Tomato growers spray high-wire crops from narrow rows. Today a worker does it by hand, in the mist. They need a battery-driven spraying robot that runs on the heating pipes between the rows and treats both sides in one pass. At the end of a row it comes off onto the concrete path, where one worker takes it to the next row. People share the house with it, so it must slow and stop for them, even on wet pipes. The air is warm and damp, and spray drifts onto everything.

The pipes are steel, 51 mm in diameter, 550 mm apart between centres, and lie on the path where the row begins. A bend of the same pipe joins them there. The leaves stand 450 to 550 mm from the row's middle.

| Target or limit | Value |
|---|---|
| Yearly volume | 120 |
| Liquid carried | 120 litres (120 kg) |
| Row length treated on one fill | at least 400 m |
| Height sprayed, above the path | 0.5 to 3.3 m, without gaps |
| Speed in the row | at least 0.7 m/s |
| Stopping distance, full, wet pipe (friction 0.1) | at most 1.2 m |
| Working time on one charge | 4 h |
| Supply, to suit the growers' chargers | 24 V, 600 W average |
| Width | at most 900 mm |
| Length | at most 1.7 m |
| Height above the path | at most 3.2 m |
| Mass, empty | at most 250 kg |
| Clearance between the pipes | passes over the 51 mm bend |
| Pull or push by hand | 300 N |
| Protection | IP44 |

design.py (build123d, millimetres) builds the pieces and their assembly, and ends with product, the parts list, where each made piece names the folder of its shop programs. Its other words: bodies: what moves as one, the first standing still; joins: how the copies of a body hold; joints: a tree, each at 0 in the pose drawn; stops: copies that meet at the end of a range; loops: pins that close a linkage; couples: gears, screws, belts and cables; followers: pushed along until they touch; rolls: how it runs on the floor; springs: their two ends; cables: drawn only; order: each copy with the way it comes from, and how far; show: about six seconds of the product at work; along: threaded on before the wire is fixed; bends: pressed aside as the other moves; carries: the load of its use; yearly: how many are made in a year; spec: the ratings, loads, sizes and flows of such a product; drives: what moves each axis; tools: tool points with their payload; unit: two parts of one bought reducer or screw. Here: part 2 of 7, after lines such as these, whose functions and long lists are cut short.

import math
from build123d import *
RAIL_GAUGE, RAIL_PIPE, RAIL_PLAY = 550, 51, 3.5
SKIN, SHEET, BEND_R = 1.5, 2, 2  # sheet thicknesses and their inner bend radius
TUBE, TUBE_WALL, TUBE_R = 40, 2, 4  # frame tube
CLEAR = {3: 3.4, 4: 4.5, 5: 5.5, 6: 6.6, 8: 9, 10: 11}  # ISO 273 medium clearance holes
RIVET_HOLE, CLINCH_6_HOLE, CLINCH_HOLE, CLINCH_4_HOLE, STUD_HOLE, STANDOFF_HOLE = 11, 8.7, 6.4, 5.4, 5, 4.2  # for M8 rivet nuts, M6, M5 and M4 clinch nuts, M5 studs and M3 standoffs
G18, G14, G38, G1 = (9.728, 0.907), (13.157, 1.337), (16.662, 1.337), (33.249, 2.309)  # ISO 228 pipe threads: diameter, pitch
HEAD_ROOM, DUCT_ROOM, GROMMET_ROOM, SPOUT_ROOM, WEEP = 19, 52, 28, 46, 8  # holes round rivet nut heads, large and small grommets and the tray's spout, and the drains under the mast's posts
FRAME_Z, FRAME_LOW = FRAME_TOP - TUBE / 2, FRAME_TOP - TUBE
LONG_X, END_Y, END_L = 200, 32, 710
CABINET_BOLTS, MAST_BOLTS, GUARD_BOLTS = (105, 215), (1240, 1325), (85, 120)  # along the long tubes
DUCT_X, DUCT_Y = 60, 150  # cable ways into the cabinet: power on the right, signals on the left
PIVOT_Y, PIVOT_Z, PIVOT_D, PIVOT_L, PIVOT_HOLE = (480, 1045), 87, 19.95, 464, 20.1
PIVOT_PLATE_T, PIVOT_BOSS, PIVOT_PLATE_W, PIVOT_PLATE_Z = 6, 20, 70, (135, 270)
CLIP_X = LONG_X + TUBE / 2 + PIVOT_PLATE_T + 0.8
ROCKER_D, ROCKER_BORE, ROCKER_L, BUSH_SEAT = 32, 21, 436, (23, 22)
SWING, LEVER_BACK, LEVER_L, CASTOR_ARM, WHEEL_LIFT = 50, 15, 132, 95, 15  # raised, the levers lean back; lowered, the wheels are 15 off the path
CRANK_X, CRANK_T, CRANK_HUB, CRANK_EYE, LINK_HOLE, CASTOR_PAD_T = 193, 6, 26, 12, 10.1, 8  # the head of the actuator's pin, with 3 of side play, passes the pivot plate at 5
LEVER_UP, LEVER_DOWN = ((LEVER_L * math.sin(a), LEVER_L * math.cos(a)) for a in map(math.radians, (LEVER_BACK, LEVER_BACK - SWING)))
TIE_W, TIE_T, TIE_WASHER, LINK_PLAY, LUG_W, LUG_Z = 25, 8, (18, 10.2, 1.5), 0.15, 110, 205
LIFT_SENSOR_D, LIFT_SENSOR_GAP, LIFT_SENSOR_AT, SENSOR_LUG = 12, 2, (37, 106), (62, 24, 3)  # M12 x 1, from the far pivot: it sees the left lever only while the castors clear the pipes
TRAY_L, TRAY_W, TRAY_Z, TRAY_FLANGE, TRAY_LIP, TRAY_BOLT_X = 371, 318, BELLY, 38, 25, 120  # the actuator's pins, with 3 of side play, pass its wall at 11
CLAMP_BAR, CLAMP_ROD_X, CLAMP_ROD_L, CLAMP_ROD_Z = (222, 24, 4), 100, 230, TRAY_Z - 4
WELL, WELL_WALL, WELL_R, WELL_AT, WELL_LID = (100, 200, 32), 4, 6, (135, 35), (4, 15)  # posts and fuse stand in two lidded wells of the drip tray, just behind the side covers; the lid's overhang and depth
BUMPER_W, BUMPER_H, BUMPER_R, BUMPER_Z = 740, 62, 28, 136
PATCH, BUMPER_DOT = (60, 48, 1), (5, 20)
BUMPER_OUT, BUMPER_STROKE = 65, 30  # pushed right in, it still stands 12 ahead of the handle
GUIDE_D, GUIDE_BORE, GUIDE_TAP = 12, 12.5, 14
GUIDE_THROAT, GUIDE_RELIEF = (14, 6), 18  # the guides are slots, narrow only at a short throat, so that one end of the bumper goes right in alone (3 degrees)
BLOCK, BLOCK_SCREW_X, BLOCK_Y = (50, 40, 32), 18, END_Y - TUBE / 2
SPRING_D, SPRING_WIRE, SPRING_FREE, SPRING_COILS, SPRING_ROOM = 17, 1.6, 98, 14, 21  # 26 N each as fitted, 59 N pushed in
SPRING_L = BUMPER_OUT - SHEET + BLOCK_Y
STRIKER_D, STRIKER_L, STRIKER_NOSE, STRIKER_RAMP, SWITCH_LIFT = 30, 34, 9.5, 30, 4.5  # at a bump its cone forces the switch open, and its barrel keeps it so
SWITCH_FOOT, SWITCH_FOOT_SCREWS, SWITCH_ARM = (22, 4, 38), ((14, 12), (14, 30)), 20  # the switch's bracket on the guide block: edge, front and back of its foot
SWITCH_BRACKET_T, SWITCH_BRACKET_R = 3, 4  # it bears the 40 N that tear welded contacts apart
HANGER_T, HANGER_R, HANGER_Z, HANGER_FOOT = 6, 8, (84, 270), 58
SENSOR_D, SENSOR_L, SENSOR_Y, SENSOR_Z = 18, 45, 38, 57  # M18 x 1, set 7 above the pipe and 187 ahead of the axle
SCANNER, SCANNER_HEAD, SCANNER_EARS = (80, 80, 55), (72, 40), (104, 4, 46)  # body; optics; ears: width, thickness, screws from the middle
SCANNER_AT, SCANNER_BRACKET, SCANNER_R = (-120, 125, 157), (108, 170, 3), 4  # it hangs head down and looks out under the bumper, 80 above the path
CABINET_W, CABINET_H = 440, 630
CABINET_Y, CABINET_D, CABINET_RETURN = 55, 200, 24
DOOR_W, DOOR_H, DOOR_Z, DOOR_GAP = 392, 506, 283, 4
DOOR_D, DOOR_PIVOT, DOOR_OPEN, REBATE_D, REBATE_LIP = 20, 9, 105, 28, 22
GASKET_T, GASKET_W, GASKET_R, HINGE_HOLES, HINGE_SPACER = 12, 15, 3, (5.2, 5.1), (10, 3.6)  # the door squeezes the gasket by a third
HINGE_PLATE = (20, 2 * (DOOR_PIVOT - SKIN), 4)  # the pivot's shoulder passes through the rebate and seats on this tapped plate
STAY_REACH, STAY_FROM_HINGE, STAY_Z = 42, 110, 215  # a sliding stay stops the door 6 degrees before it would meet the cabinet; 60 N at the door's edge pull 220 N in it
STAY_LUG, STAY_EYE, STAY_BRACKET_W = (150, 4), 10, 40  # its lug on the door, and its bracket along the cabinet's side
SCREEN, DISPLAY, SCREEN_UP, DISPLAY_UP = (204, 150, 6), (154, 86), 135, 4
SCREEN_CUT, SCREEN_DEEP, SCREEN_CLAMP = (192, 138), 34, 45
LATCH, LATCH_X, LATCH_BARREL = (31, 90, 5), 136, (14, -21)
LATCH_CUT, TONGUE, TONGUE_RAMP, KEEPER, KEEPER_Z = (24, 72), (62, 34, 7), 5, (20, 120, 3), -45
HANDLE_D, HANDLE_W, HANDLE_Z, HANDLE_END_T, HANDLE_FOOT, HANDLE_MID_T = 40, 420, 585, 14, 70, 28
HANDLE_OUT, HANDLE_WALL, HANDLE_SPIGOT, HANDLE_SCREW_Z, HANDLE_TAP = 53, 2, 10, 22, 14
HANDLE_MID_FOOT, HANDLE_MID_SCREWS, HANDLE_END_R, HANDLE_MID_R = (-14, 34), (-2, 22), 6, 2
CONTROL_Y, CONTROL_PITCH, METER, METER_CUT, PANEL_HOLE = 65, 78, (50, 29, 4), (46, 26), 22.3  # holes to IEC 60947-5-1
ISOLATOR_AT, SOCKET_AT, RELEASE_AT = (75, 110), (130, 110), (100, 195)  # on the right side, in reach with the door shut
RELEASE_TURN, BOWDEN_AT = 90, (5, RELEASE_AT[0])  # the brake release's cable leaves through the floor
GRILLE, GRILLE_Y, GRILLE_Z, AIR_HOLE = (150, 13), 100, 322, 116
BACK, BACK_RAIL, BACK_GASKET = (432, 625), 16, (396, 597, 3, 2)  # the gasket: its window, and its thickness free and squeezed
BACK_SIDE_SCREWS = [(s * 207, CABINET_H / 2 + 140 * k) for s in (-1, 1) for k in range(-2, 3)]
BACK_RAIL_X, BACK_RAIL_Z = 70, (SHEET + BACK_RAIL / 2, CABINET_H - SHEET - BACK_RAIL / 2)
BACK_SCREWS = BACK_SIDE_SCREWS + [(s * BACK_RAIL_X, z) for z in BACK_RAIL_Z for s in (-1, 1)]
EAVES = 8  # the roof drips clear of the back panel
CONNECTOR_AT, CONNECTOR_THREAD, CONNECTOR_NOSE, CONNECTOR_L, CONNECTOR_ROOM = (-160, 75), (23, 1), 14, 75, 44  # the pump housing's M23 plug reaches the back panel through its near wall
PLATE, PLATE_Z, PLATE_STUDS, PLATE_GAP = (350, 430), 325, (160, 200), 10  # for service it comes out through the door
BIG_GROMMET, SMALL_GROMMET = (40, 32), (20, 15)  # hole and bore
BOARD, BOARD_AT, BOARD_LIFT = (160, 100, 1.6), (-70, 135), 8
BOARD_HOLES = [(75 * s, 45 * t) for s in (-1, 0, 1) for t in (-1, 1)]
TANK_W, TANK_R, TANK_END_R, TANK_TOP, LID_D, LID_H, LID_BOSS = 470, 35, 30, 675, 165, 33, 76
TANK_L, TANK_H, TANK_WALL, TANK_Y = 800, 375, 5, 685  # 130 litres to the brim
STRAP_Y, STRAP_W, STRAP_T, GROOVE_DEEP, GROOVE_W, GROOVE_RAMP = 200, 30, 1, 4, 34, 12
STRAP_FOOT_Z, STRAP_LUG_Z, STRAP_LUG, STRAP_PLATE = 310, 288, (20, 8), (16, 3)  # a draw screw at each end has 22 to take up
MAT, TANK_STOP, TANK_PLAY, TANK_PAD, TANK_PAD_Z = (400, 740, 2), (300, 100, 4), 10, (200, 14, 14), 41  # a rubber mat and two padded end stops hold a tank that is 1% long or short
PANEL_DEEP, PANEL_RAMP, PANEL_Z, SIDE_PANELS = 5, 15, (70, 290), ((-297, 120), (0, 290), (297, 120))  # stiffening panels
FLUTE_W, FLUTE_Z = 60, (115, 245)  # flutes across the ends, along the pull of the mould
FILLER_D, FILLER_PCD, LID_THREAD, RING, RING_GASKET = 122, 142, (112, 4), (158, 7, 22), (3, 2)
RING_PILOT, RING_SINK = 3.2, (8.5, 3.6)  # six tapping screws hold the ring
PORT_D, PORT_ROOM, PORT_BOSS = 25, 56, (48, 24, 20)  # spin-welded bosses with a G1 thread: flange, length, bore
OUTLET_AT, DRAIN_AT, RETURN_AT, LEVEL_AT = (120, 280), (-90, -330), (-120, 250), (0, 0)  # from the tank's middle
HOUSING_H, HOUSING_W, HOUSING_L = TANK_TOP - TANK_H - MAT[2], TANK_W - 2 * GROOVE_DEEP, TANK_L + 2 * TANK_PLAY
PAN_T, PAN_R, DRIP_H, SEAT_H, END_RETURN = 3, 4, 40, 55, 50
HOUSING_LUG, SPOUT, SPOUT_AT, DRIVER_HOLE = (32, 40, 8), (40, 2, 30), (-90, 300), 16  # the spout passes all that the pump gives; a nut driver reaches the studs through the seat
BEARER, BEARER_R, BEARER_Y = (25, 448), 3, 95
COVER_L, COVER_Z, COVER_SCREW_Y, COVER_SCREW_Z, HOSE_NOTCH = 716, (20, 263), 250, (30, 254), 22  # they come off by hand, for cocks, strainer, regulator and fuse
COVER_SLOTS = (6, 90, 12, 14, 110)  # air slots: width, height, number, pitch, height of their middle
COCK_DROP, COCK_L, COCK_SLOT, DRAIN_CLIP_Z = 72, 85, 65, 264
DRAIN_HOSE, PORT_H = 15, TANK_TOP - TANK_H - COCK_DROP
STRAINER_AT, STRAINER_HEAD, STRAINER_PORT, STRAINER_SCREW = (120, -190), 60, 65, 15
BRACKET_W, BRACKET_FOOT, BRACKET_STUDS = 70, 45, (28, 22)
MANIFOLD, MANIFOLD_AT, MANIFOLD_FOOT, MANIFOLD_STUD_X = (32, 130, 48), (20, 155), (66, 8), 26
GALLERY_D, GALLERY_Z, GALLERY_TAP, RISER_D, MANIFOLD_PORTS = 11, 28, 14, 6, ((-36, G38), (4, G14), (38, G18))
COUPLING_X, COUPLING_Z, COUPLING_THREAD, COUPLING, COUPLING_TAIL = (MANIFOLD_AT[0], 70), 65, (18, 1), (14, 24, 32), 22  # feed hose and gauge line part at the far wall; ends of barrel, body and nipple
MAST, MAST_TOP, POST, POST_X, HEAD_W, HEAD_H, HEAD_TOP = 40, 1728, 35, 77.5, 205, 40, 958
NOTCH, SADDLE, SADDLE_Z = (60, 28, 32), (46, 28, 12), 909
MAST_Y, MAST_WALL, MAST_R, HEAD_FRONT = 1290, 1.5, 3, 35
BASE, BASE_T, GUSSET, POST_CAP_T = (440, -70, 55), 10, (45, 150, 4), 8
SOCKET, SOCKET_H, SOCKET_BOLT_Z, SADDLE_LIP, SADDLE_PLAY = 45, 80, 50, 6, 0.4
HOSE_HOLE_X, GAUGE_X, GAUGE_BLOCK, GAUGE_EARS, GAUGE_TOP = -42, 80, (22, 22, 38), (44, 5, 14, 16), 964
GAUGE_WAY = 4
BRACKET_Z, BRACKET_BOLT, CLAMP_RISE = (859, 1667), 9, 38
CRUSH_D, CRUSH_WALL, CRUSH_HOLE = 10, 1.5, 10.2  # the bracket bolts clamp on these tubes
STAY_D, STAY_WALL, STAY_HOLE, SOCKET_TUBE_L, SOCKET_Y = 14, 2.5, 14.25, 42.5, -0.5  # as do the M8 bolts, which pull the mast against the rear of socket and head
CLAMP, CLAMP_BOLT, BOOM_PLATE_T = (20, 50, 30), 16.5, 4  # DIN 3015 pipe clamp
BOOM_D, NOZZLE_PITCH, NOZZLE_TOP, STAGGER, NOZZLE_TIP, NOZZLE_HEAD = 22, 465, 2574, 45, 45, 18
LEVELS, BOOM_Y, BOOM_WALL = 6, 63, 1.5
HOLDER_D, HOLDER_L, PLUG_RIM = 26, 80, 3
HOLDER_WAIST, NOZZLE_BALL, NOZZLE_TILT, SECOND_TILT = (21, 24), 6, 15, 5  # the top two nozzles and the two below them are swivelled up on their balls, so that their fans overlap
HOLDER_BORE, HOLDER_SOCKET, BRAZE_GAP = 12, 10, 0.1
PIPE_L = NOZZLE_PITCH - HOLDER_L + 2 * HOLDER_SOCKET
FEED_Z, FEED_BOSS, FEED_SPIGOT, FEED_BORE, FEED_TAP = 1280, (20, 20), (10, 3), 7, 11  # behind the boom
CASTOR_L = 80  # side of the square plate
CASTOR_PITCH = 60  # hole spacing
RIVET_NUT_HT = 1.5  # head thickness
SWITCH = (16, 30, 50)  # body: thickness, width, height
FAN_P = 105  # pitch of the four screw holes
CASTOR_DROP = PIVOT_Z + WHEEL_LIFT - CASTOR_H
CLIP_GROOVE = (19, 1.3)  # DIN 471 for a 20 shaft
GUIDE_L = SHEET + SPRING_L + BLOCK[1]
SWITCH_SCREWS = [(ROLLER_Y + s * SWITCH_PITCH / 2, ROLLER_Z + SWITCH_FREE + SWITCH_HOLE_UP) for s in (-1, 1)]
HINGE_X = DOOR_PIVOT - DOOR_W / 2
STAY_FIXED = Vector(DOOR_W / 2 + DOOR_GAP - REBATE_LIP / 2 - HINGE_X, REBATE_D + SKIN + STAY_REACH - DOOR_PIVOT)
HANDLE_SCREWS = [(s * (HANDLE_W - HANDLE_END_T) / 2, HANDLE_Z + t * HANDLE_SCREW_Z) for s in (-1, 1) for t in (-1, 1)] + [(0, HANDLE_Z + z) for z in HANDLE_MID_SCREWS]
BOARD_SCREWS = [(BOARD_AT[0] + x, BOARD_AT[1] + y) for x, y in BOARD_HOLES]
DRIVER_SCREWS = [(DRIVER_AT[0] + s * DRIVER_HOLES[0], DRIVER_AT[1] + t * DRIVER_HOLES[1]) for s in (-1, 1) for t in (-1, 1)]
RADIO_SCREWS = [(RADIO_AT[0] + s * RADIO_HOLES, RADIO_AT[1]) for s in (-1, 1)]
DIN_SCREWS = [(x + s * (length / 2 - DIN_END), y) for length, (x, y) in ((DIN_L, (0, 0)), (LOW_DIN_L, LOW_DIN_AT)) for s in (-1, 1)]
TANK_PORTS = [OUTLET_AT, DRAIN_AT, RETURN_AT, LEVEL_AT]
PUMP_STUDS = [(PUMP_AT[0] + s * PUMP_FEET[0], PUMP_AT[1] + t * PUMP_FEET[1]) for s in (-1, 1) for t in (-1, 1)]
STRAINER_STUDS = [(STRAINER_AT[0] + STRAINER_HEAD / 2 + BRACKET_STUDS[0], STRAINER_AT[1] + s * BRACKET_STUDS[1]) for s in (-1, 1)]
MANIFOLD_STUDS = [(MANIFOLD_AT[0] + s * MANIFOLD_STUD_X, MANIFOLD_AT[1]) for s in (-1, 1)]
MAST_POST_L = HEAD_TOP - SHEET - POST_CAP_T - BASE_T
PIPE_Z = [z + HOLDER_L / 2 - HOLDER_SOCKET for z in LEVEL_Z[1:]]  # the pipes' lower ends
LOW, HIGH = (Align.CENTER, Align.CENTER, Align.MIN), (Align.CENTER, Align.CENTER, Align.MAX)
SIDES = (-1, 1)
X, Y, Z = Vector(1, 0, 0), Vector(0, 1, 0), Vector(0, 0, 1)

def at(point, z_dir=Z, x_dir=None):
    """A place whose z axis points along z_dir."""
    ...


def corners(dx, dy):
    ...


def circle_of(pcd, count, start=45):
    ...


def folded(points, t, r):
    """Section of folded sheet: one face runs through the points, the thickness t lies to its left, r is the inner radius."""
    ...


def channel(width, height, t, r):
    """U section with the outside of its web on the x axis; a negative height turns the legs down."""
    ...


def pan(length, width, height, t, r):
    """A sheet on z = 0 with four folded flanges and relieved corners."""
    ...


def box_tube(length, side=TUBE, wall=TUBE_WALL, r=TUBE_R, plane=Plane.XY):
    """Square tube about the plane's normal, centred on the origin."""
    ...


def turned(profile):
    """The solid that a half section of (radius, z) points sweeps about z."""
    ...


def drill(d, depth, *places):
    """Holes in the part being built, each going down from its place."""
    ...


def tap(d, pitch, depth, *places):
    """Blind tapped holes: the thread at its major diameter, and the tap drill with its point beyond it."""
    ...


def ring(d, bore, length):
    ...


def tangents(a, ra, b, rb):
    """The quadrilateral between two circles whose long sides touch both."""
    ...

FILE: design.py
def make_pivot_plate():
    """Slim below, where the castor's pad swings past."""
    front, (waist, top) = PIVOT_BOSS - PIVOT_PLATE_W, (z - PIVOT_Z for z in PIVOT_PLATE_Z)
    with BuildPart() as part:
        with BuildSketch():
            Circle(PIVOT_BOSS)
            Polygon((PIVOT_BOSS, 0), (PIVOT_BOSS, top), (front, top), (front, FRAME_LOW - PIVOT_Z), (-PIVOT_BOSS, waist), (-PIVOT_BOSS, 0), align=None)
            Circle(PIVOT_HOLE / 2, mode=Mode.SUBTRACT)
        extrude(amount=PIVOT_PLATE_T)
    return part.part


def make_pivot_pin():
    """Grooves for DIN 471 20 x 1.2 circlips."""
    with BuildPart() as part:
        Cylinder(PIVOT_D / 2, PIVOT_L)
        chamfer(part.edges().filter_by(GeomType.CIRCLE), 1)
        with Locations(*[at((0, 0, s * CLIP_X), Z * s) for s in SIDES]):
            add(ring(PIVOT_D + 2, CLIP_GROOVE[0], CLIP_GROOVE[1]), mode=Mode.SUBTRACT)
    return part.part


def make_rocker_tube():
    """The bush seats are reamed H7 after the cranks are welded on, and end in the drill's cone."""
    with BuildPart() as part:
        Cylinder(ROCKER_D / 2, ROCKER_L)
        Cylinder(ROCKER_BORE / 2, ROCKER_L, mode=Mode.SUBTRACT)
        drill(*BUSH_SEAT, *[at((0, 0, s * ROCKER_L / 2), Z * s) for s in SIDES])
        with Locations(*[at((0, 0, s * (ROCKER_L / 2 - BUSH_SEAT[1])), Z * s) for s in SIDES]):
            Cone(0, BUSH_SEAT[0] / 2, 0.3 * BUSH_SEAT[0], align=HIGH, mode=Mode.SUBTRACT)
        chamfer(part.edges().filter_by(GeomType.CIRCLE).filter_by(lambda e: abs(e.center().Z) > ROCKER_L / 2 - 0.1), 0.5)
    return part.part


def make_crank():
    """Bell crank as it stands with the castors down: the arm lies on the castor pad, the lever takes actuator or tie bar."""
    seat, reach = CASTOR_PAD_T - CASTOR_DROP, CASTOR_ARM + CASTOR_L / 2
    with BuildPart() as part:
        with BuildSketch():
            Circle(CRANK_HUB)
            with Locations(LEVER_DOWN):
                Circle(CRANK_EYE)
            add(tangents((0, 0), CRANK_HUB, LEVER_DOWN, CRANK_EYE))
            Polygon((0, seat), (-35, 60), (8 - reach, seat + 12), (8 - reach, seat), align=None)
            Circle(ROCKER_D / 2 + 0.15, mode=Mode.SUBTRACT)
            with Locations(LEVER_DOWN):
                Circle(LINK_HOLE / 2, mode=Mode.SUBTRACT)
        extrude(amount=CRANK_T / 2, both=True)
    return part.part


def make_castor_pad():
    """Takes a castor's plate of 80 x 80: four M8 at 60 x 60."""
    with BuildPart() as part:
        with BuildSketch():
            RectangleRounded(CASTOR_L, CASTOR_L, 8)
            with Locations(*corners(CASTOR_PITCH / 2, CASTOR_PITCH / 2)):
                Circle(4, mode=Mode.SUBTRACT)
        extrude(amount=CASTOR_PAD_T)
    return part.part


def make_tie_bar():
    span = PIVOT_Y[1] - PIVOT_Y[0]
    with BuildPart() as part:
        with BuildSketch():
            SlotCenterToCenter(span, TIE_W)
            with Locations(*[(s * span / 2, 0) for s in SIDES]):
                Circle(LINK_HOLE / 2, mode=Mode.SUBTRACT)
        extrude(amount=TIE_T / 2, both=True)
    return part.part


def make_actuator_lug():
    rise = FRAME_LOW - LUG_Z
    with BuildPart() as part:
        with BuildSketch():
            Circle(CRANK_EYE)
            Polygon((CRANK_EYE, 0), (LUG_W - 16, rise), (-16, rise), (-CRANK_EYE, 0), align=None)
            Circle(LINK_HOLE / 2, mode=Mode.SUBTRACT)
        extrude(amount=CRANK_T / 2, both=True)
    return part.part


def make_sensor_lug():
    """Origin on the M12 lift sensor; the other end is welded to a bearing post."""
    length, width, t = SENSOR_LUG
    with BuildPart() as part:
        with BuildSketch():
            with Locations(((length - width) / 2, 0)):
                RectangleRounded(length, width, 4)
            Circle(LIFT_SENSOR_D / 2 + 0.25, mode=Mode.SUBTRACT)
        extrude(amount=t)
    return part.part


# ---- Batteries

def make_battery_tray():
    """Hangs by its flanges under the tray bearer and a cross tube."""
    half, top, span = TRAY_L / 2, FRAME_LOW - RIVET_NUT_HT - TRAY_Z, TRAY_W / 2 - BEND_R - 1.5 * SHEET
    with BuildPart() as part:
        with BuildSketch(Plane.YZ):
            add(folded([(-half - TRAY_FLANGE, top - SHEET), (-half, top - SHEET), (-half, 0), (half, 0), (half, top - SHEET), (half + TRAY_FLANGE, top - SHEET)], SHEET, BEND_R))
        extrude(amount=span, both=True)
        with BuildSketch(Plane.XZ):
            add(channel(TRAY_W, TRAY_LIP, SHEET, BEND_R))
        extrude(amount=half - BEND_R - 1.5 * SHEET, both=True)
        drill(CLEAR[8], SHEET, *[(x, y, top) for x, y in corners(TRAY_BOLT_X, half + TUBE / 2)])
        drill(CLINCH_6_HOLE, SHEET, *[(s * CLAMP_ROD_X, 0, SHEET) for s in SIDES])
    return part.part


def make_battery_clamp():
    with BuildPart() as part:
        with BuildSketch():
            RectangleRounded(CLAMP_BAR[0], CLAMP_BAR[1], 6)
            with Locations(*[(s * CLAMP_ROD_X, 0) for s in SIDES]):
                Circle(CLEAR[6] / 2, mode=Mode.SUBTRACT)
        extrude(amount=CLAMP_BAR[2])
    return part.part


# ---- Bumpers

def make_hanger():
    """Origin on the guide pin in the face that carries the guide block; the foot takes an M18 rail sensor."""
    low, top = (z - BUMPER_Z for z in HANGER_Z)
    with BuildPart() as part:
        with BuildSketch(Plane.YZ):
            add(folded([(-HANGER_T, top), (-HANGER_T, low), (HANGER_FOOT - BLOCK_Y, low)], HANGER_T, HANGER_R))
        extrude(amount=BLOCK[0] / 2, both=True)
        drill(SPRING_ROOM, HANGER_T, at((0, 0, 0), Y))
        drill(CLEAR[5], HANGER_T, *[at((s * BLOCK_SCREW_X, 0, 0), Y) for s in SIDES])
        drill(SENSOR_D + 0.5, HANGER_T, (0, SENSOR_Y - BLOCK_Y, low + HANGER_T))
    return part.part


def make_guide_block():
    with BuildPart() as part:
        Box(*BLOCK, align=(Align.CENTER, Align.MIN, Align.CENTER))
        for width, start in ((GUIDE_THROAT[0], 0), (GUIDE_RELIEF, GUIDE_THROAT[1])):
            with BuildSketch(Plane.XZ.offset(-start)):
                SlotOverall(width, GUIDE_BORE)
            extrude(amount=start - BLOCK[1], mode=Mode.SUBTRACT)
        tap(5, 0.8, 14, *[at((s * BLOCK_SCREW_X, 0, 0), -Y) for s in SIDES])
        tap(4, 0.7, 10, *[Pos(x, y, BLOCK[2] / 2) for x, y in SWITCH_FOOT_SCREWS])
    return part.part


def make_switch_bracket():
    """Origin as the guide block's; its arm holds the switch over the striker, by two M4 clinch nuts."""
    (edge, front, back), (end, high), side = SWITCH_FOOT, SWITCH_SCREWS[1], -SWITCH[0] / 2 - SWITCH_BRACKET_T
    with BuildPart() as part:
        with BuildSketch(Plane.XZ.offset(-front)):
            add(folded([(side, high + SWITCH_ARM / 2), (side, BLOCK[2] / 2), (edge, BLOCK[2] / 2)], SWITCH_BRACKET_T, SWITCH_BRACKET_R))
        extrude(amount=front - back)
        with BuildSketch(Plane.YZ.offset(side)):
            SlotCenterPoint(((back + end) / 2, high), (end, high), SWITCH_ARM)
            with Locations(*SWITCH_SCREWS):
                Circle(CLINCH_4_HOLE / 2, mode=Mode.SUBTRACT)
        extrude(amount=SWITCH_BRACKET_T)
        drill(CLEAR[4], SWITCH_BRACKET_T, *[(x, y, BLOCK[2] / 2 + SWITCH_BRACKET_T) for x, y in SWITCH_FOOT_SCREWS])
    return part.part


def make_bumper_face():
    with BuildPart() as part:
        with BuildSketch():
            add(channel(BUMPER_W, BUMPER_OUT - BUMPER_STROKE, SHEET, BUMPER_R - SHEET))
        extrude(amount=BUMPER_H / 2, both=True)
        drill(BUMPER_DOT[0], SHEET, at((0, 0, BUMPER_DOT[1]), -Y))
        drill(GUIDE_D + 0.2, SHEET, *[at((s * RAIL_GAUGE / 2, 0, 0), -Y) for s in SIDES])  # plug welds, under the patches
    return part.part


def make_bumper_rib():
    with BuildPart() as part:
        with BuildSketch() as plan:
            Rectangle(BUMPER_W - 2 * SHEET, BUMPER_OUT - BUMPER_STROKE - SHEET, align=(Align.CENTER, Align.MIN))
            fillet(plan.vertices().group_by(Axis.Y)[0], BUMPER_R - SHEET)
        extrude(amount=SHEET / 2, both=True)
    return part.part


def make_bumper_patch():
    with BuildPart() as part:
        with BuildSketch():
            RectangleRounded(PATCH[0], PATCH[1], 4)
        extrude(amount=PATCH[2])
    return part.part


def make_guide_pin():
    with BuildPart() as part:
        Cylinder(GUIDE_D / 2, GUIDE_L, align=LOW)
        chamfer(part.edges().group_by(Axis.Z)[-1], 0.8)
        tap(6, 1, GUIDE_TAP, Pos(0, 0, GUIDE_L))
    return part.part


def make_bumper_spring():
    return ring(SPRING_D, SPRING_D - 2 * SPRING_WIRE, SPRING_L)


def make_striker():
    """The bumper's stop, and the cam for its switch."""
    with BuildPart() as part:
        Cylinder(STRIKER_D / 2, STRIKER_L - STRIKER_NOSE, align=LOW)
        with Locations((0, 0, STRIKER_L)):
            Cone(STRIKER_D / 2, STRIKER_D / 2 - STRIKER_NOSE * math.tan(math.radians(STRIKER_RAMP)), STRIKER_NOSE, align=HIGH)
        drill(CLEAR[6], STRIKER_L, (0, 0, STRIKER_L))
    return part.part


def make_scanner_bracket():
    """Origin on the scanner's axis in the face that carries it; the leg is welded behind an end tube."""
    (width, end, t), leg = SCANNER_BRACKET, END_Y + TUBE / 2 - SCANNER_AT[1]
    with BuildPart() as part:
        with BuildSketch(Plane.YZ):
            add(folded([(leg, HANGER_Z[1] - SCANNER_AT[2]), (leg, 0), (end - SCANNER_AT[1], 0)], t, SCANNER_R))
        extrude(amount=width / 2, both=True)
        drill(CLINCH_4_HOLE, t, *[(s * SCANNER_EARS[2], 0, t) for s in SIDES])
    return part.part


# ---- Cabinet: origin at the foot of its front face

def make_cabinet_shell():
    half, inner = CABINET_W / 2, CABINET_W / 2 - CABINET_RETURN
    with BuildPart() as part:
        with BuildSketch():
            add(folded([(-inner, CABINET_D), (-half, CABINET_D), (-half, 0), (half, 0), (half, CABINET_D), (inner, CABINET_D)], SKIN, BEND_R))
        extrude(amount=CABINET_H)
        with BuildSketch(Plane.XZ):
            with Locations((0, DOOR_Z)):
                Rectangle(DOOR_W + 2 * DOOR_GAP, DOOR_H + 2 * DOOR_GAP)
            with Locations(*HANDLE_SCREWS):
                Circle(CLEAR[6] / 2)
        extrude(amount=-SKIN, mode=Mode.SUBTRACT)
        for s in SIDES:
            drill(AIR_HOLE, SKIN, at((s * half, GRILLE_Y, GRILLE_Z), X * s))
            drill(CLEAR[4], SKIN, *[at((s * half, GRILLE_Y + y, GRILLE_Z + z), X * s) for y, z in corners(FAN_P / 2, FAN_P / 2)])
        drill(CLINCH_HOLE, SKIN, *[at((x, CABINET_D, z), Y) for x, z in BACK_SIDE_SCREWS])
        drill(PANEL_HOLE, SKIN, *[at((half, y, z), X) for y, z in (ISOLATOR_AT, SOCKET_AT, RELEASE_AT)])
    return part.part


def make_back_rail():
    """With the shell's returns, two of these frame the back, so that its gasket bears all round."""
    with BuildPart() as part:
        with BuildSketch():
            Rectangle(CABINET_W - 2 * CABINET_RETURN, BACK_RAIL)
            with Locations(*[(s * BACK_RAIL_X, 0) for s in SIDES]):
                Circle(CLINCH_HOLE / 2, mode=Mode.SUBTRACT)
        extrude(amount=SKIN)
    return part.part


def cabinet_plan(beyond):
    """The inside of the shell, with a tongue that runs out between its returns."""
    with BuildSketch() as plan:
        with Locations((0, CABINET_D / 2)):
            RectangleRounded(CABINET_W - 2 * SKIN, CABINET_D - 2 * SKIN, BEND_R)
            Rectangle(CABINET_W - 2 * CABINET_RETURN, CABINET_D / 2 + beyond, align=(Align.CENTER, Align.MIN))
    return plan.sketch


def make_cabinet_roof():
    with BuildPart() as part:
        with BuildSketch():
            add(cabinet_plan(EAVES))
            with Locations(*[(k * CONTROL_PITCH, CONTROL_Y) for k in (-2, -1, 1, 2)]):
                Circle(PANEL_HOLE / 2, mode=Mode.SUBTRACT)
            with Locations((0, CONTROL_Y)):
                Rectangle(*METER_CUT, mode=Mode.SUBTRACT)
        extrude(amount=SHEET)
    return part.part


def make_cabinet_floor():
    with BuildPart() as part:
        with BuildSketch():
            add(cabinet_plan(0))
            with Locations(*[(s * LONG_X, y - CABINET_Y) for s in SIDES for y in CABINET_BOLTS]):
                Circle(CLEAR[8] / 2, mode=Mode.SUBTRACT)
            with Locations(*[(s * DUCT_X, DUCT_Y - CABINET_Y) for s in SIDES]):
                Circle(BIG_GROMMET[0] / 2, mode=Mode.SUBTRACT)
            with Locations(BOWDEN_AT):
                Circle(SMALL_GROMMET[0] / 2, mode=Mode.SUBTRACT)
        extrude(amount=SHEET)
    return part.part


def make_door_rebate():
    """The recess behind the door: it carries the gasket and both pivots, and the latch closes behind its lip."""
    w, h = DOOR_W + 2 * DOOR_GAP, DOOR_H + 2 * DOOR_GAP
    with BuildPart() as part:
        add(pan(w + 2 * SKIN, h + 2 * SKIN, REBATE_D, SKIN, BEND_R))
        with BuildSketch():
            RectangleRounded(w - 2 * REBATE_LIP, h - 2 * REBATE_LIP, 6)
        extrude(amount=SKIN, mode=Mode.SUBTRACT)
        drill(HINGE_HOLES[1], SKIN, *[at((HINGE_X, s * (h / 2 + SKIN), REBATE_D + SKIN - DOOR_PIVOT), Y * s) for s in SIDES])
    return part.part


def make_latch_keeper():
    with BuildPart() as part:
        with BuildSketch():
            RectangleRounded(KEEPER[0], KEEPER[1], 3)
        extrude(amount=-KEEPER[2])
    return part.part


def make_door_gasket():
    w, h = DOOR_W + DOOR_GAP, DOOR_H + DOOR_GAP
    with BuildPart() as part:
        with BuildSketch():
            RectangleRounded(w, h, GASKET_R)
            RectangleRounded(w - 2 * GASKET_W, h - 2 * GASKET_W, GASKET_R, mode=Mode.SUBTRACT)
        extrude(amount=GASKET_T)
    return part.part


def make_door():
    with BuildPart() as part:
        add(pan(DOOR_W, DOOR_H, -DOOR_D, SKIN, BEND_R))
        with BuildSketch():
            with Locations((0, SCREEN_UP)):
                Rectangle(*SCREEN_CUT)
            with Locations((LATCH_X, 0)):
                RectangleRounded(LATCH_CUT[0] + 0.4, LATCH_CUT[1] + 0.4, 8)
        extrude(amount=-SKIN, mode=Mode.SUBTRACT)
        drill(HINGE_HOLES[0], SKIN, *[at((HINGE_X, s * DOOR_H / 2, -DOOR_PIVOT), Y * s) for s in SIDES])
    return part.part


def make_hinge_spacer():
    return ring(HINGE_SPACER[0], HINGE_HOLES[0], HINGE_SPACER[1])


def make_hinge_plate():
    with BuildPart() as part:
        with BuildSketch():
            Rectangle(HINGE_PLATE[0], HINGE_PLATE[1])
            Circle(2, mode=Mode.SUBTRACT)
        extrude(amount=-HINGE_PLATE[2])
    return part.part


def make_stay_lug():
    """Origin on its M4 pin; the long edge is welded to the door."""
    half, foot = STAY_LUG[0] / 2, -STAY_REACH
    with BuildPart() as part:
        with BuildSketch():
            Polygon((-half, foot), (half, foot), (half, foot + STAY_EYE), (STAY_EYE, STAY_EYE), (-STAY_EYE, STAY_EYE), (-half, foot + STAY_EYE), align=None)
            Circle(2, mode=Mode.SUBTRACT)
        extrude(amount=-STAY_LUG[1])
    return part.part


def make_stay_bracket():
    """Origin on its M4 pin; it is welded along the side wall, from the door's rebate to the shell's return."""
    wall = CABINET_W / 2 - SKIN - HINGE_X - STAY_FIXED.X
    with BuildPart() as part:
        with BuildSketch():
            with Locations((wall, -STAY_REACH)):
                RectangleRounded(STAY_BRACKET_W, CABINET_D - REBATE_D - 2 * SKIN, 3, align=(Align.MAX, Align.MIN))
            Circle(2, mode=Mode.SUBTRACT)
        extrude(amount=-STAY_LUG[1])
    return part.part


def make_back_panel():
    with BuildPart() as part:
        with BuildSketch():
            with Locations((0, CABINET_H / 2)):
                RectangleRounded(*BACK, 4)
            with Locations(*BACK_SCREWS):
                Circle(CLEAR[5] / 2, mode=Mode.SUBTRACT)
            with Locations(*[(x, PLATE_Z + z) for x, z in corners(*PLATE_STUDS)]):
                Circle(STUD_HOLE / 2, mode=Mode.SUBTRACT)
            with Locations(CONNECTOR_AT):
                Circle(PANEL_HOLE / 2, mode=Mode.SUBTRACT)
        extrude(amount=SHEET)
    return part.part


def make_back_gasket():
    with BuildPart() as part:
        with BuildSketch():
            with Locations((0, CABINET_H / 2)):
                RectangleRounded(*BACK, 4)
                RectangleRounded(BACK_GASKET[0], BACK_GASKET[1], 4, mode=Mode.SUBTRACT)
            with Locations(*BACK_SCREWS):
                Circle(CLEAR[5] / 2, mode=Mode.SUBTRACT)
        extrude(amount=BACK_GASKET[2])
    return part.part


def make_mounting_plate():
    with BuildPart() as part:
        with BuildSketch():
            RectangleRounded(*PLATE, 5)
            with Locations(*corners(*PLATE_STUDS)):
                Circle(CLEAR[5] / 2, mode=Mode.SUBTRACT)
            with Locations(*BOARD_SCREWS):
                Circle(STANDOFF_HOLE / 2, mode=Mode.SUBTRACT)
            with Locations(*DRIVER_SCREWS, *RADIO_SCREWS, *DIN_SCREWS):
                Circle(CLINCH_4_HOLE / 2, mode=Mode.SUBTRACT)
        extrude(amount=-SHEET)
    return part.part


def make_control_board():
    with BuildPart() as part:
        with BuildSketch():
            Rectangle(BOARD[0], BOARD[1])
            with Locations(*BOARD_HOLES):
                Circle(1.6, mode=Mode.SUBTRACT)
        extrude(amount=BOARD[2])
    return part.part


def make_handle_tube():
    return ring(HANDLE_D, HANDLE_D - 2 * HANDLE_WALL, HANDLE_W - 2 * HANDLE_END_T)


def handle_outline(r, low, high):
    """A round end of radius r at the origin that runs out to a foot on the cabinet, x = HANDLE_OUT."""
    with BuildSketch() as outline:
        Circle(r)
        for y in (low, high):
            foot = Vector(HANDLE_OUT - 6, y)
            touch = foot.normalized().rotate(Axis.Z, math.copysign(math.degrees(math.acos(r / foot.length)), y)) * r
            add(Face(Wire.make_polygon([(0, 0), touch, foot, (HANDLE_OUT, y), (HANDLE_OUT, 0)])))
    return outline.sketch


def make_handle_end():
    with BuildPart() as part:
        extrude(handle_outline(HANDLE_D / 2 + 5, -HANDLE_FOOT / 2, HANDLE_FOOT / 2), amount=HANDLE_END_T, dir=(0, 0, -1))
        fillet(part.edges().group_by(Axis.Z)[0].sort_by(Axis.X)[:-1], HANDLE_END_R)
        Cylinder(HANDLE_D / 2 - HANDLE_WALL - 0.1, HANDLE_SPIGOT, align=LOW)
        chamfer(part.edges().group_by(Axis.Z)[-1], 0.4)
        tap(6, 1, HANDLE_TAP, *[at((HANDLE_OUT, s * HANDLE_SCREW_Z, -HANDLE_END_T / 2), X) for s in SIDES])
    return part.part


def make_handle_support():
    with BuildPart() as part:
        extrude(handle_outline(HANDLE_D / 2 + 3.5, *HANDLE_MID_FOOT), amount=HANDLE_MID_T / 2, both=True)
        for side in (0, -1):
            fillet(part.edges().group_by(Axis.Z)[side].sort_by(Axis.X)[:-1], HANDLE_MID_R)
        Cylinder(HANDLE_D / 2 + 0.2, HANDLE_MID_T, mode=Mode.SUBTRACT)
        tap(6, 1, HANDLE_TAP, *[at((HANDLE_OUT, y, 0), X) for y in HANDLE_MID_SCREWS])
    return part.part

# ---- Tank and pump housing: origin under the tank's middle

def tank_body(inset=0.0):
    """The tank's outside, or with inset the room inside it: two strap grooves all round, and sunk panels and flutes that stiffen the walls."""
    w, h, r, half = TANK_W - 2 * inset, TANK_H - 2 * inset, TANK_R - inset, TANK_L / 2 - inset
    shift = inset * math.tan(math.atan2(GROOVE_DEEP, GROOVE_RAMP) / 2)
    floor, slope = GROOVE_W / 2 + shift, math.degrees(math.atan2(GROOVE_DEEP, GROOVE_RAMP))
    with BuildPart() as part:
        for start, end in ((-half, -STRAP_Y - floor - GROOVE_RAMP), (floor + GROOVE_RAMP - STRAP_Y, STRAP_Y - floor - GROOVE_RAMP), (STRAP_Y + floor + GROOVE_RAMP, half)):
            with BuildSketch(Plane(at((0, start, TANK_H / 2), Y))):
                RectangleRounded(w, h, r)
            extrude(amount=end - start)
        for y in (-STRAP_Y, STRAP_Y):
            for s in SIDES:
                with BuildSketch(Plane(at((0, y - s * (floor + GROOVE_RAMP), TANK_H / 2), Y * s))):
                    RectangleRounded(w, h, r)
                extrude(amount=GROOVE_RAMP, taper=slope)
            with BuildSketch(Plane(at((0, y, TANK_H / 2), Y))):
                RectangleRounded(w - 2 * GROOVE_DEEP, h - 2 * GROOVE_DEEP, r - GROOVE_DEEP)
            extrude(amount=floor, both=True)
        fillet(part.edges().group_by(Axis.Y)[0] + part.edges().group_by(Axis.Y)[-1], TANK_END_R - inset)
        grow = 2 * inset * math.tan(math.atan2(PANEL_DEEP, PANEL_RAMP) / 2)
        for s in SIDES:
            for y, length in SIDE_PANELS:
                with BuildSketch(Plane(at((s * w / 2, y, sum(PANEL_Z) / 2), X * -s))):
                    RectangleRounded(length + grow, PANEL_Z[1] - PANEL_Z[0] + grow, 35 + grow / 2)
                extrude(amount=PANEL_DEEP, taper=math.degrees(math.atan2(PANEL_RAMP, PANEL_DEEP)), mode=Mode.SUBTRACT)
            mouth, sunk = (FLUTE_W + grow) / 2, s * (half - PANEL_DEEP)
            for z in FLUTE_Z:
                with BuildSketch(Plane.YZ):
                    Polygon((s * half, z - s * mouth), (s * half, z + s * mouth), (sunk, z + s * (mouth - PANEL_RAMP)), (sunk, z - s * (mouth - PANEL_RAMP)), align=None)
                extrude(amount=TANK_W / 2, both=True, mode=Mode.SUBTRACT)
    return part.part


def make_tank():
    with BuildPart() as part:
        add(tank_body())
        add(tank_body(TANK_WALL), mode=Mode.SUBTRACT)
        drill(FILLER_D, 2 * TANK_WALL, (0, 0, TANK_H))
        drill(RING_PILOT, 2 * TANK_WALL, *[(x, y, TANK_H) for x, y in circle_of(FILLER_PCD, 6, 0)])
        drill(PORT_D, 2 * TANK_WALL, *[at((x, y, 0), -Z) for x, y in TANK_PORTS])
    return part.part


def make_tank_strap():
    """Origin level with the underside of its feet."""
    half, top, toe = HOUSING_W / 2, TANK_TOP - GROOVE_DEEP - STRAP_FOOT_Z, HOUSING_W / 2 + STRAP_LUG[0]
    with BuildPart() as part:
        with BuildSketch(Plane.XZ):
            add(folded([(-half, top / 2), (-half, top), (half, top), (half, top / 2)], STRAP_T, TANK_R - GROOVE_DEEP))
            add(folded([(-toe, 0), (-half, 0), (-half, top / 2)], STRAP_T, STRAP_T))
            add(folded([(half, top / 2), (half, 0), (toe, 0)], STRAP_T, STRAP_T))
        extrude(amount=STRAP_W / 2, both=True)
        drill(CLEAR[6], STRAP_T, *[(s * (half + STRAP_LUG[0] / 2), 0, STRAP_T) for s in SIDES])
    return part.part


def holed_plate(length, width, thick, hole):
    with BuildPart() as part:
        with BuildSketch():
            Rectangle(length, width)
            Circle(hole / 2, mode=Mode.SUBTRACT)
        extrude(amount=thick)
    return part.part


def make_strap_plate():
    """Lies in the corner of the strap's foot and keeps it from unbending."""
    return holed_plate(STRAP_PLATE[0], STRAP_W, STRAP_PLATE[1], CLEAR[6])


def make_strap_lug():
    """Tapped M6."""
    return holed_plate(STRAP_LUG[0], STRAP_W, STRAP_LUG[1], 6)


def make_housing_lug():
    return holed_plate(*HOUSING_LUG, CLEAR[8])


def make_drip_tray():
    with BuildPart() as part:
        add(pan(HOUSING_W, HOUSING_L - 2 * SHEET, DRIP_H, PAN_T, PAN_R))
        with BuildSketch():
            with Locations(*[(s * WELL_AT[0], WELL_AT[1]) for s in SIDES]):
                RectangleRounded(WELL[0] - 2 * WELL_WALL, WELL[1] - 2 * WELL_WALL, WELL_R - WELL_WALL)
            with Locations(SPOUT_AT):
                Circle(SPOUT[0] / 2 - SPOUT[1])
        extrude(amount=PAN_T, mode=Mode.SUBTRACT)
        drill(STUD_HOLE, PAN_T, *[(x, y, PAN_T) for x, y in PUMP_STUDS + MANIFOLD_STUDS])
        drill(CLINCH_HOLE, PAN_T, *[at((s * HOUSING_W / 2, t * COVER_SCREW_Y, COVER_SCREW_Z[0]), X * s) for s, t in corners(1, 1)])
    return part.part


def make_tray_spout():
    return ring(SPOUT[0], SPOUT[0] - 2 * SPOUT[1], SPOUT[2])


def make_terminal_well():
    with BuildPart() as part:
        with BuildSketch():
            RectangleRounded(WELL[0], WELL[1], WELL_R)
            RectangleRounded(WELL[0] - 2 * WELL_WALL, WELL[1] - 2 * WELL_WALL, WELL_R - WELL_WALL, mode=Mode.SUBTRACT)
        extrude(amount=WELL[2])
    return part.part


def make_well_lid():
    return pan(WELL[0] + 2 * WELL_LID[0], WELL[1] + 2 * WELL_LID[0], -WELL_LID[1], SHEET, BEND_R)


def port_windows():
    """Where the tank's four fittings go down through mat and seat."""
    with BuildSketch() as windows:
        with Locations(RETURN_AT, LEVEL_AT):
            Circle(PORT_ROOM / 2)
        for port, tail in ((OUTLET_AT, -Y), (DRAIN_AT, -X)):
            SlotCenterPoint(Vector(port) + tail * COCK_SLOT / 2, port, PORT_ROOM)
    return windows.sketch


def make_tank_mat():
    with BuildPart() as part:
        with BuildSketch():
            RectangleRounded(MAT[0], MAT[1], 15)
            add(port_windows(), mode=Mode.SUBTRACT)
        extrude(amount=MAT[2])
    return part.part


def make_tank_stop():
    with BuildPart() as part:
        with BuildSketch():
            RectangleRounded(TANK_STOP[0], TANK_STOP[1], 12)
        extrude(amount=TANK_STOP[2])
    return part.part


def make_tank_seat():
    with BuildPart() as part:
        add(pan(HOUSING_W, HOUSING_L - 2 * SHEET, -SEAT_H, PAN_T, PAN_R))
        extrude(port_windows(), amount=PAN_T, dir=-Z, mode=Mode.SUBTRACT)
        drill(STUD_HOLE, PAN_T, *STRAINER_STUDS)
        drill(DRIVER_HOLE, PAN_T, *PUMP_STUDS, *MANIFOLD_STUDS)
        drill(CLINCH_HOLE, PAN_T, *[at((s * HOUSING_W / 2, t * COVER_SCREW_Y, COVER_SCREW_Z[1] - HOUSING_H), X * s) for s, t in corners(1, 1)])
    return part.part


def make_seat_bearer():
    with BuildPart() as part:
        add(box_tube(BEARER[1], BEARER[0], r=BEARER_R, plane=Plane.YZ))
    return part.part


def housing_wall():
    with BuildPart() as part:
        with BuildSketch(Plane.XY.offset(PAN_T + PAN_R)):
            add(channel(HOUSING_W + 2 * SHEET, END_RETURN, SHEET, BEND_R))
        extrude(amount=HOUSING_H - 2 * (PAN_T + PAN_R))
    return part.part


def make_housing_end():
    with BuildPart() as part:
        add(housing_wall())
        drill(CONNECTOR_ROOM, SHEET, at((CONNECTOR_AT[0], 0, CONNECTOR_AT[1]), -Y))
    return part.part


def make_far_housing_end():
    with BuildPart() as part:
        add(housing_wall())
        drill(COUPLING_THREAD[0] + 0.5, SHEET, *[at((-x, 0, COUPLING_Z), -Y) for x in COUPLING_X])
    return part.part


def make_right_cover():
    w, h, count, pitch, z = COVER_SLOTS
    with BuildPart() as part:
        with BuildSketch():
            with Locations((0, sum(COVER_Z) / 2)):
                RectangleRounded(COVER_L, COVER_Z[1] - COVER_Z[0], 4)
            with Locations(*[(s * COVER_SCREW_Y, v) for s in SIDES for v in COVER_SCREW_Z]):
                Circle(CLEAR[5] / 2, mode=Mode.SUBTRACT)
            with Locations((0, z)):
                with GridLocations(pitch, 0, count, 1):
                    SlotOverall(h, w, rotation=90, mode=Mode.SUBTRACT)
        extrude(amount=SHEET)
    return part.part


def make_left_cover():
    with BuildPart() as part:
        add(make_right_cover())
        with BuildSketch():
            SlotCenterPoint((COVER_L / 2, PORT_H), (-DRAIN_AT[1], PORT_H), HOSE_NOTCH)  # open to the edge: the cover comes off the drain hose
        extrude(amount=SHEET, mode=Mode.SUBTRACT)
    return part.part


def make_strainer_bracket():
    """Hangs under the tank seat."""
    port = PORT_H - HOUSING_H + PAN_T
    with BuildPart() as part:
        with BuildSketch(Plane.XZ):
            add(folded([(BRACKET_FOOT, 0), (0, 0), (0, port - 16)], PAN_T, PAN_R))
        extrude(amount=BRACKET_W / 2, both=True)
        drill(CLEAR[5], PAN_T, *[(BRACKET_STUDS[0], s * BRACKET_STUDS[1], 0) for s in SIDES])
        drill(CLEAR[5], PAN_T, *[at((0, s * STRAINER_SCREW, port), -X) for s in SIDES])
    return part.part


def make_manifold():
    """G3/8 at both ends for filter and solenoid valve; on top G3/8, G1/4 and G1/8 for regulator, transmitter and gauge line."""
    w, length, h = MANIFOLD
    with BuildPart() as part:
        Box(w, length, h, align=LOW)
        Box(MANIFOLD_FOOT[0], length, MANIFOLD_FOOT[1], align=LOW)
        drill(GALLERY_D, length, at((0, length / 2, GALLERY_Z), Y))
        tap(*G38, GALLERY_TAP, *[at((0, s * length / 2, GALLERY_Z), Y * s) for s in SIDES])
        for y, (d, pitch) in MANIFOLD_PORTS:
            tap(d, pitch, 10, Pos(0, y, h))
            drill(RISER_D, h - GALLERY_Z, (0, y, h))
        drill(CLEAR[5], MANIFOLD_FOOT[1], *[(s * MANIFOLD_STUD_X, 0, MANIFOLD_FOOT[1]) for s in SIDES])
    return part.part


# ---- Mast and boom

def make_mast_base():
    with BuildPart() as part:
        with BuildSketch():
            with Locations((0, (BASE[1] + BASE[2]) / 2)):
                RectangleRounded(BASE[0], BASE[2] - BASE[1], 12)
            with Locations(*[(s * LONG_X, y - MAST_Y) for s in SIDES for y in MAST_BOLTS]):
                Circle(CLEAR[8] / 2, mode=Mode.SUBTRACT)
            with Locations((-POST_X, 0), (POST_X, 0)):
                Circle(WEEP / 2, mode=Mode.SUBTRACT)  # drains
            Circle(GROMMET_ROOM / 2, mode=Mode.SUBTRACT)
        extrude(amount=BASE_T)
    return part.part


def make_mast_post():
    with BuildPart() as part:
        add(box_tube(MAST_POST_L, POST))
    return part.part


def make_post_cap():
    with BuildPart() as part:
        with BuildSketch():
            RectangleRounded(POST, POST, TUBE_R)
            Circle(4, mode=Mode.SUBTRACT)
        extrude(amount=POST_CAP_T)
    return part.part


def make_gusset():
    with BuildPart() as part:
        with BuildSketch():
            Polygon((0, 0), (GUSSET[0], 0), (GUSSET[0], 8), (8, GUSSET[1]), (0, GUSSET[1]), align=None)
        extrude(amount=GUSSET[2] / 2, both=True)
    return part.part


def make_mast_socket():
    with BuildPart() as part:
        add(box_tube(SOCKET_H, SOCKET))
        for d, side in ((STAY_HOLE, -1), (CLEAR[8], 1)):
            drill(d, TUBE_WALL, at((0, side * SOCKET / 2, SOCKET_BOLT_Z - BASE_T - SOCKET_H / 2), Y * side))
    return part.part


def make_mast():
    """Origin on the deck."""
    with BuildPart() as part:
        with Locations((0, 0, (BASE_T + MAST_TOP) / 2)):
            add(box_tube(MAST_TOP - BASE_T, MAST, MAST_WALL, MAST_R))
        for d, side in ((STAY_HOLE, -1), (CLEAR[8], 1)):
            drill(d, MAST_WALL, *[at((0, side * MAST / 2, z), Y * side) for z in (SOCKET_BOLT_Z, SADDLE_Z)])
        for d, side in ((CLEAR[6], -1), (CRUSH_HOLE, 1)):
            drill(d, MAST_WALL, *[at((side * MAST / 2, 0, z + s * BRACKET_BOLT), X * side) for z in BRACKET_Z for s in SIDES])
    return part.part


def make_crush_tube():
    return ring(CRUSH_D, CRUSH_D - 2 * CRUSH_WALL, MAST - MAST_WALL)


def make_saddle_tube():
    return ring(STAY_D, STAY_D - 2 * STAY_WALL, MAST - MAST_WALL)


def make_socket_tube():
    return ring(STAY_D, STAY_D - 2 * STAY_WALL, SOCKET_TUBE_L)


def make_mast_head():
    """Origin on top. The front flange is notched; a tongue of the rear one takes the mast's bolt."""
    back, tongue = MAST / 2 + SADDLE[2] + SHEET, SADDLE_Z - SADDLE[1] / 2 - HEAD_TOP
    wide, narrow, high = NOTCH
    with BuildPart() as part:
        with BuildSketch(Plane.YZ):
            add(folded([(back, -HEAD_H), (back, 0), (-HEAD_FRONT, 0), (-HEAD_FRONT, -HEAD_H)], SHEET, BEND_R))
        extrude(amount=HEAD_W / 2, both=True)
        with BuildSketch(Plane.XZ.offset(-back)):
            with Locations((0, tongue)):
                Rectangle(MAST, -HEAD_H - tongue, align=(Align.CENTER, Align.MIN))
        extrude(amount=SHEET)
        with BuildSketch(Plane.XZ.offset(HEAD_FRONT)):
            Polygon((-wide, -HEAD_H), (wide, -HEAD_H), (narrow, high - HEAD_H), (-narrow, high - HEAD_H), align=None)
            with Locations(*[(GAUGE_X + s * GAUGE_EARS[3], GAUGE_TOP - GAUGE_BLOCK[2] / 2 - 4 - HEAD_TOP) for s in SIDES]):
                Circle(CLEAR[4] / 2)
        extrude(amount=-SHEET, mode=Mode.SUBTRACT)
        with BuildSketch():
            RectangleRounded(MAST + 0.6, MAST + 0.6, MAST_R)
            with Locations((HOSE_HOLE_X, 0)):
                Circle(SMALL_GROMMET[0] / 2)
            with Locations((-POST_X, 0), (POST_X, 0)):
                Circle(CLEAR[8] / 2)
        extrude(amount=-SHEET, mode=Mode.SUBTRACT)
        drill(CLEAR[8], SHEET, at((0, back, SADDLE_Z - HEAD_TOP), Y))
    return part.part


def make_mast_saddle():
    """Origin on the face that bears on the mast; two lips keep it from turning."""
    with BuildPart() as part:
        with Locations((0, 0, SADDLE_LIP)):
            Box(SADDLE[0], SADDLE[1], SADDLE[2] + SADDLE_LIP, align=HIGH)
        Box(MAST + SADDLE_PLAY, SADDLE[1], SADDLE_LIP, align=LOW, mode=Mode.SUBTRACT)
        drill(CLEAR[8], SADDLE[2], (0, 0, 0))
    return part.part


def make_boom_bracket():
    """Origin between the two mast bolts; x points to the boom."""
    with BuildPart() as part:
        with BuildSketch() as plan:
            Polygon((-16, -20), (20, -20), (BOOM_Y + 27, CLAMP_RISE - 14), (BOOM_Y + 27, CLAMP_RISE + 14), (BOOM_Y - 27, CLAMP_RISE + 14), (-16, 20), align=None)
            fillet(plan.vertices(), 6)
            with Locations(*[(0, s * BRACKET_BOLT) for s in SIDES], *[(BOOM_Y + s * CLAMP_BOLT, CLAMP_RISE) for s in SIDES]):
                Circle(CLEAR[6] / 2, mode=Mode.SUBTRACT)
        extrude(amount=BOOM_PLATE_T / 2, both=True)
    return part.part


def make_gauge_block():
    """Origin at the G1/4 mouth for the gauge; G1/8 below for the gauge line; two ears screw it to the mast head."""
    w, d, h = GAUGE_BLOCK
    with BuildPart() as part:
        Box(w, d, h, align=HIGH)
        with Locations((0, (d - GAUGE_EARS[1]) / 2, -h / 2)):
            Box(GAUGE_EARS[0], GAUGE_EARS[1], h)
        drill(GAUGE_WAY, h, (0, 0, 0))
        tap(*G14, 14, Pos(0, 0, 0))
        tap(*G18, 9, at((0, 0, -h), -Z))
        drill(CLEAR[4], GAUGE_EARS[1], *[at((s * GAUGE_EARS[3], d / 2, -h / 2 - 4), Y) for s in SIDES])
    return part.part


def make_boom_pipe():
    return ring(BOOM_D, BOOM_D - 2 * BOOM_WALL, PIPE_L)


def make_feed_pipe():
    with BuildPart() as part:
        add(make_boom_pipe())
        drill(FEED_SPIGOT[0] + BRAZE_GAP, BOOM_D / 2, at((0, BOOM_D / 2, FEED_Z - PIPE_Z[2]), Y))
    return part.part


def make_feed_boss():
    """Tapped G1/4 for the feed elbow; its spigot is brazed into the pipe."""
    with BuildPart() as part:
        Cylinder(FEED_BOSS[0] / 2, FEED_BOSS[1], align=LOW)
        Cylinder(FEED_SPIGOT[0] / 2, FEED_SPIGOT[1], align=HIGH)
        drill(FEED_BORE, FEED_BOSS[1] + FEED_SPIGOT[1], (0, 0, FEED_BOSS[1]))
        tap(*G14, FEED_TAP, Pos(0, 0, FEED_BOSS[1]))
    return part.part


def make_nozzle_holder():
    """A brazed pipe coupling with a waist between two collars, each with a G1/8 port."""
    with BuildPart() as part:
        Cylinder(HOLDER_D / 2, HOLDER_L)
        chamfer(part.edges().filter_by(GeomType.CIRCLE), 0.5)
        with Locations((0, 0, -HOLDER_WAIST[1] / 2)):
            add(ring(HOLDER_D + 2, *HOLDER_WAIST), mode=Mode.SUBTRACT)
        Cylinder(HOLDER_BORE / 2, HOLDER_L, mode=Mode.SUBTRACT)
        drill(BOOM_D + BRAZE_GAP, HOLDER_SOCKET, *[at((0, 0, s * HOLDER_L / 2), Z * s) for s in SIDES])
        drill(G18[0], HOLDER_D / 2, *[at((s * HOLDER_D / 2, 0, -s * STAGGER / 2), X * s) for s in SIDES])
    return part.part


def make_boom_plug():
    with BuildPart() as part:
        Cylinder(HOLDER_D / 2, PLUG_RIM, align=LOW)
        chamfer(part.edges().group_by(Axis.Z)[-1], 1.5)
        Cylinder(BOOM_D / 2, HOLDER_SOCKET - 2, align=HIGH)
        chamfer(part.edges().group_by(Axis.Z)[0], 0.5)
    return part.part


# ---- Standard fasteners: the face that bears on the work is z = 0, the shank points down

def hexagon(flats, z0, z1, mode=Mode.ADD):
    """A hexagon prism in the part being built."""
    prism = Solid.extrude(Face(Wire.make_polygon([(x, y, z0) for x, y in circle_of(flats / math.cos(math.pi / 6), 6, 0)])), Z * (z1 - z0))
    add(prism, mode=mode)


def shank(d, length):
    return turned([(0, 0), (d / 2, 0), (d / 2, 0.1 * d - length), (0.4 * d, -length), (0, -length)])


def make_cap_screw(d, length):
    """ISO 4762"""
    head, key = {3: (5.5, 2.5), 4: (7, 3), 5: (8.5, 4), 6: (10, 5), 8: (13, 6)}[d]
    with BuildPart() as part:
        Cylinder(head / 2, d, align=LOW)
        chamfer(part.edges().group_by(Axis.Z)[-1], 0.09 * d)
        hexagon(key, 0.45 * d, d, Mode.SUBTRACT)
        add(shank(d, length))
    return part.part


def make_button_screw(d, length):
    """ISO 7380"""
    head, high, key = {3: (5.7, 1.65, 2), 4: (7.6, 2.2, 2.5), 5: (9.5, 2.75, 3), 6: (10.5, 3.3, 4), 8: (14, 4.4, 5)}[d]
    with BuildPart() as part:
        with BuildSketch(Plane.XZ):
            with BuildLine():
                Polyline((0.3 * head, high), (0, high), (0, 0), (head / 2, 0), (head / 2, 0.15 * high))
                RadiusArc((head / 2, 0.15 * high), (0.3 * head, high), -0.5 * head)
            make_face()
        revolve(axis=Axis.Z)
        hexagon(key, 0.4 * high, high, Mode.SUBTRACT)
        add(shank(d, length))
    return part.part


def make_flange_bolt(d, length):
    """DIN 6921"""
    flats, high, flange, edge = {6: (10, 6.6, 14.2, 1.1), 8: (13, 8.1, 18, 1.2), 10: (15, 9.2, 22.3, 1.5)}[d]
    with BuildPart() as part:
        hexagon(flats, 0, high)
        Cone(0.475 * flats + 1.732 * high, 0.475 * flats, high, align=LOW, mode=Mode.INTERSECT)
        add(turned([(0, 0), (flange / 2, 0), (flange / 2, edge), (flats / 2 - 0.2, edge + 0.22 * (flange - flats)), (0, edge + 0.22 * (flange - flats))]))
        add(shank(d, length))
    return part.part


def make_shoulder_screw(d, length):
    """ISO 7379; z = 0 is the end of the shoulder."""
    thread, tail, head, high, key = {5: (4, 8, 9, 4, 2.5), 10: (8, 13, 16, 7, 5)}[d]
    with BuildPart() as part:
        add(turned([(0, 0), (d / 2 - 0.02, 0), (d / 2 - 0.02, length), (head / 2, length), (head / 2, length + high - 0.5), (head / 2 - 0.5, length + high), (0, length + high)]))
        hexagon(key, length + 0.45 * high, length + high, Mode.SUBTRACT)
        add(shank(thread, tail))
    return part.part
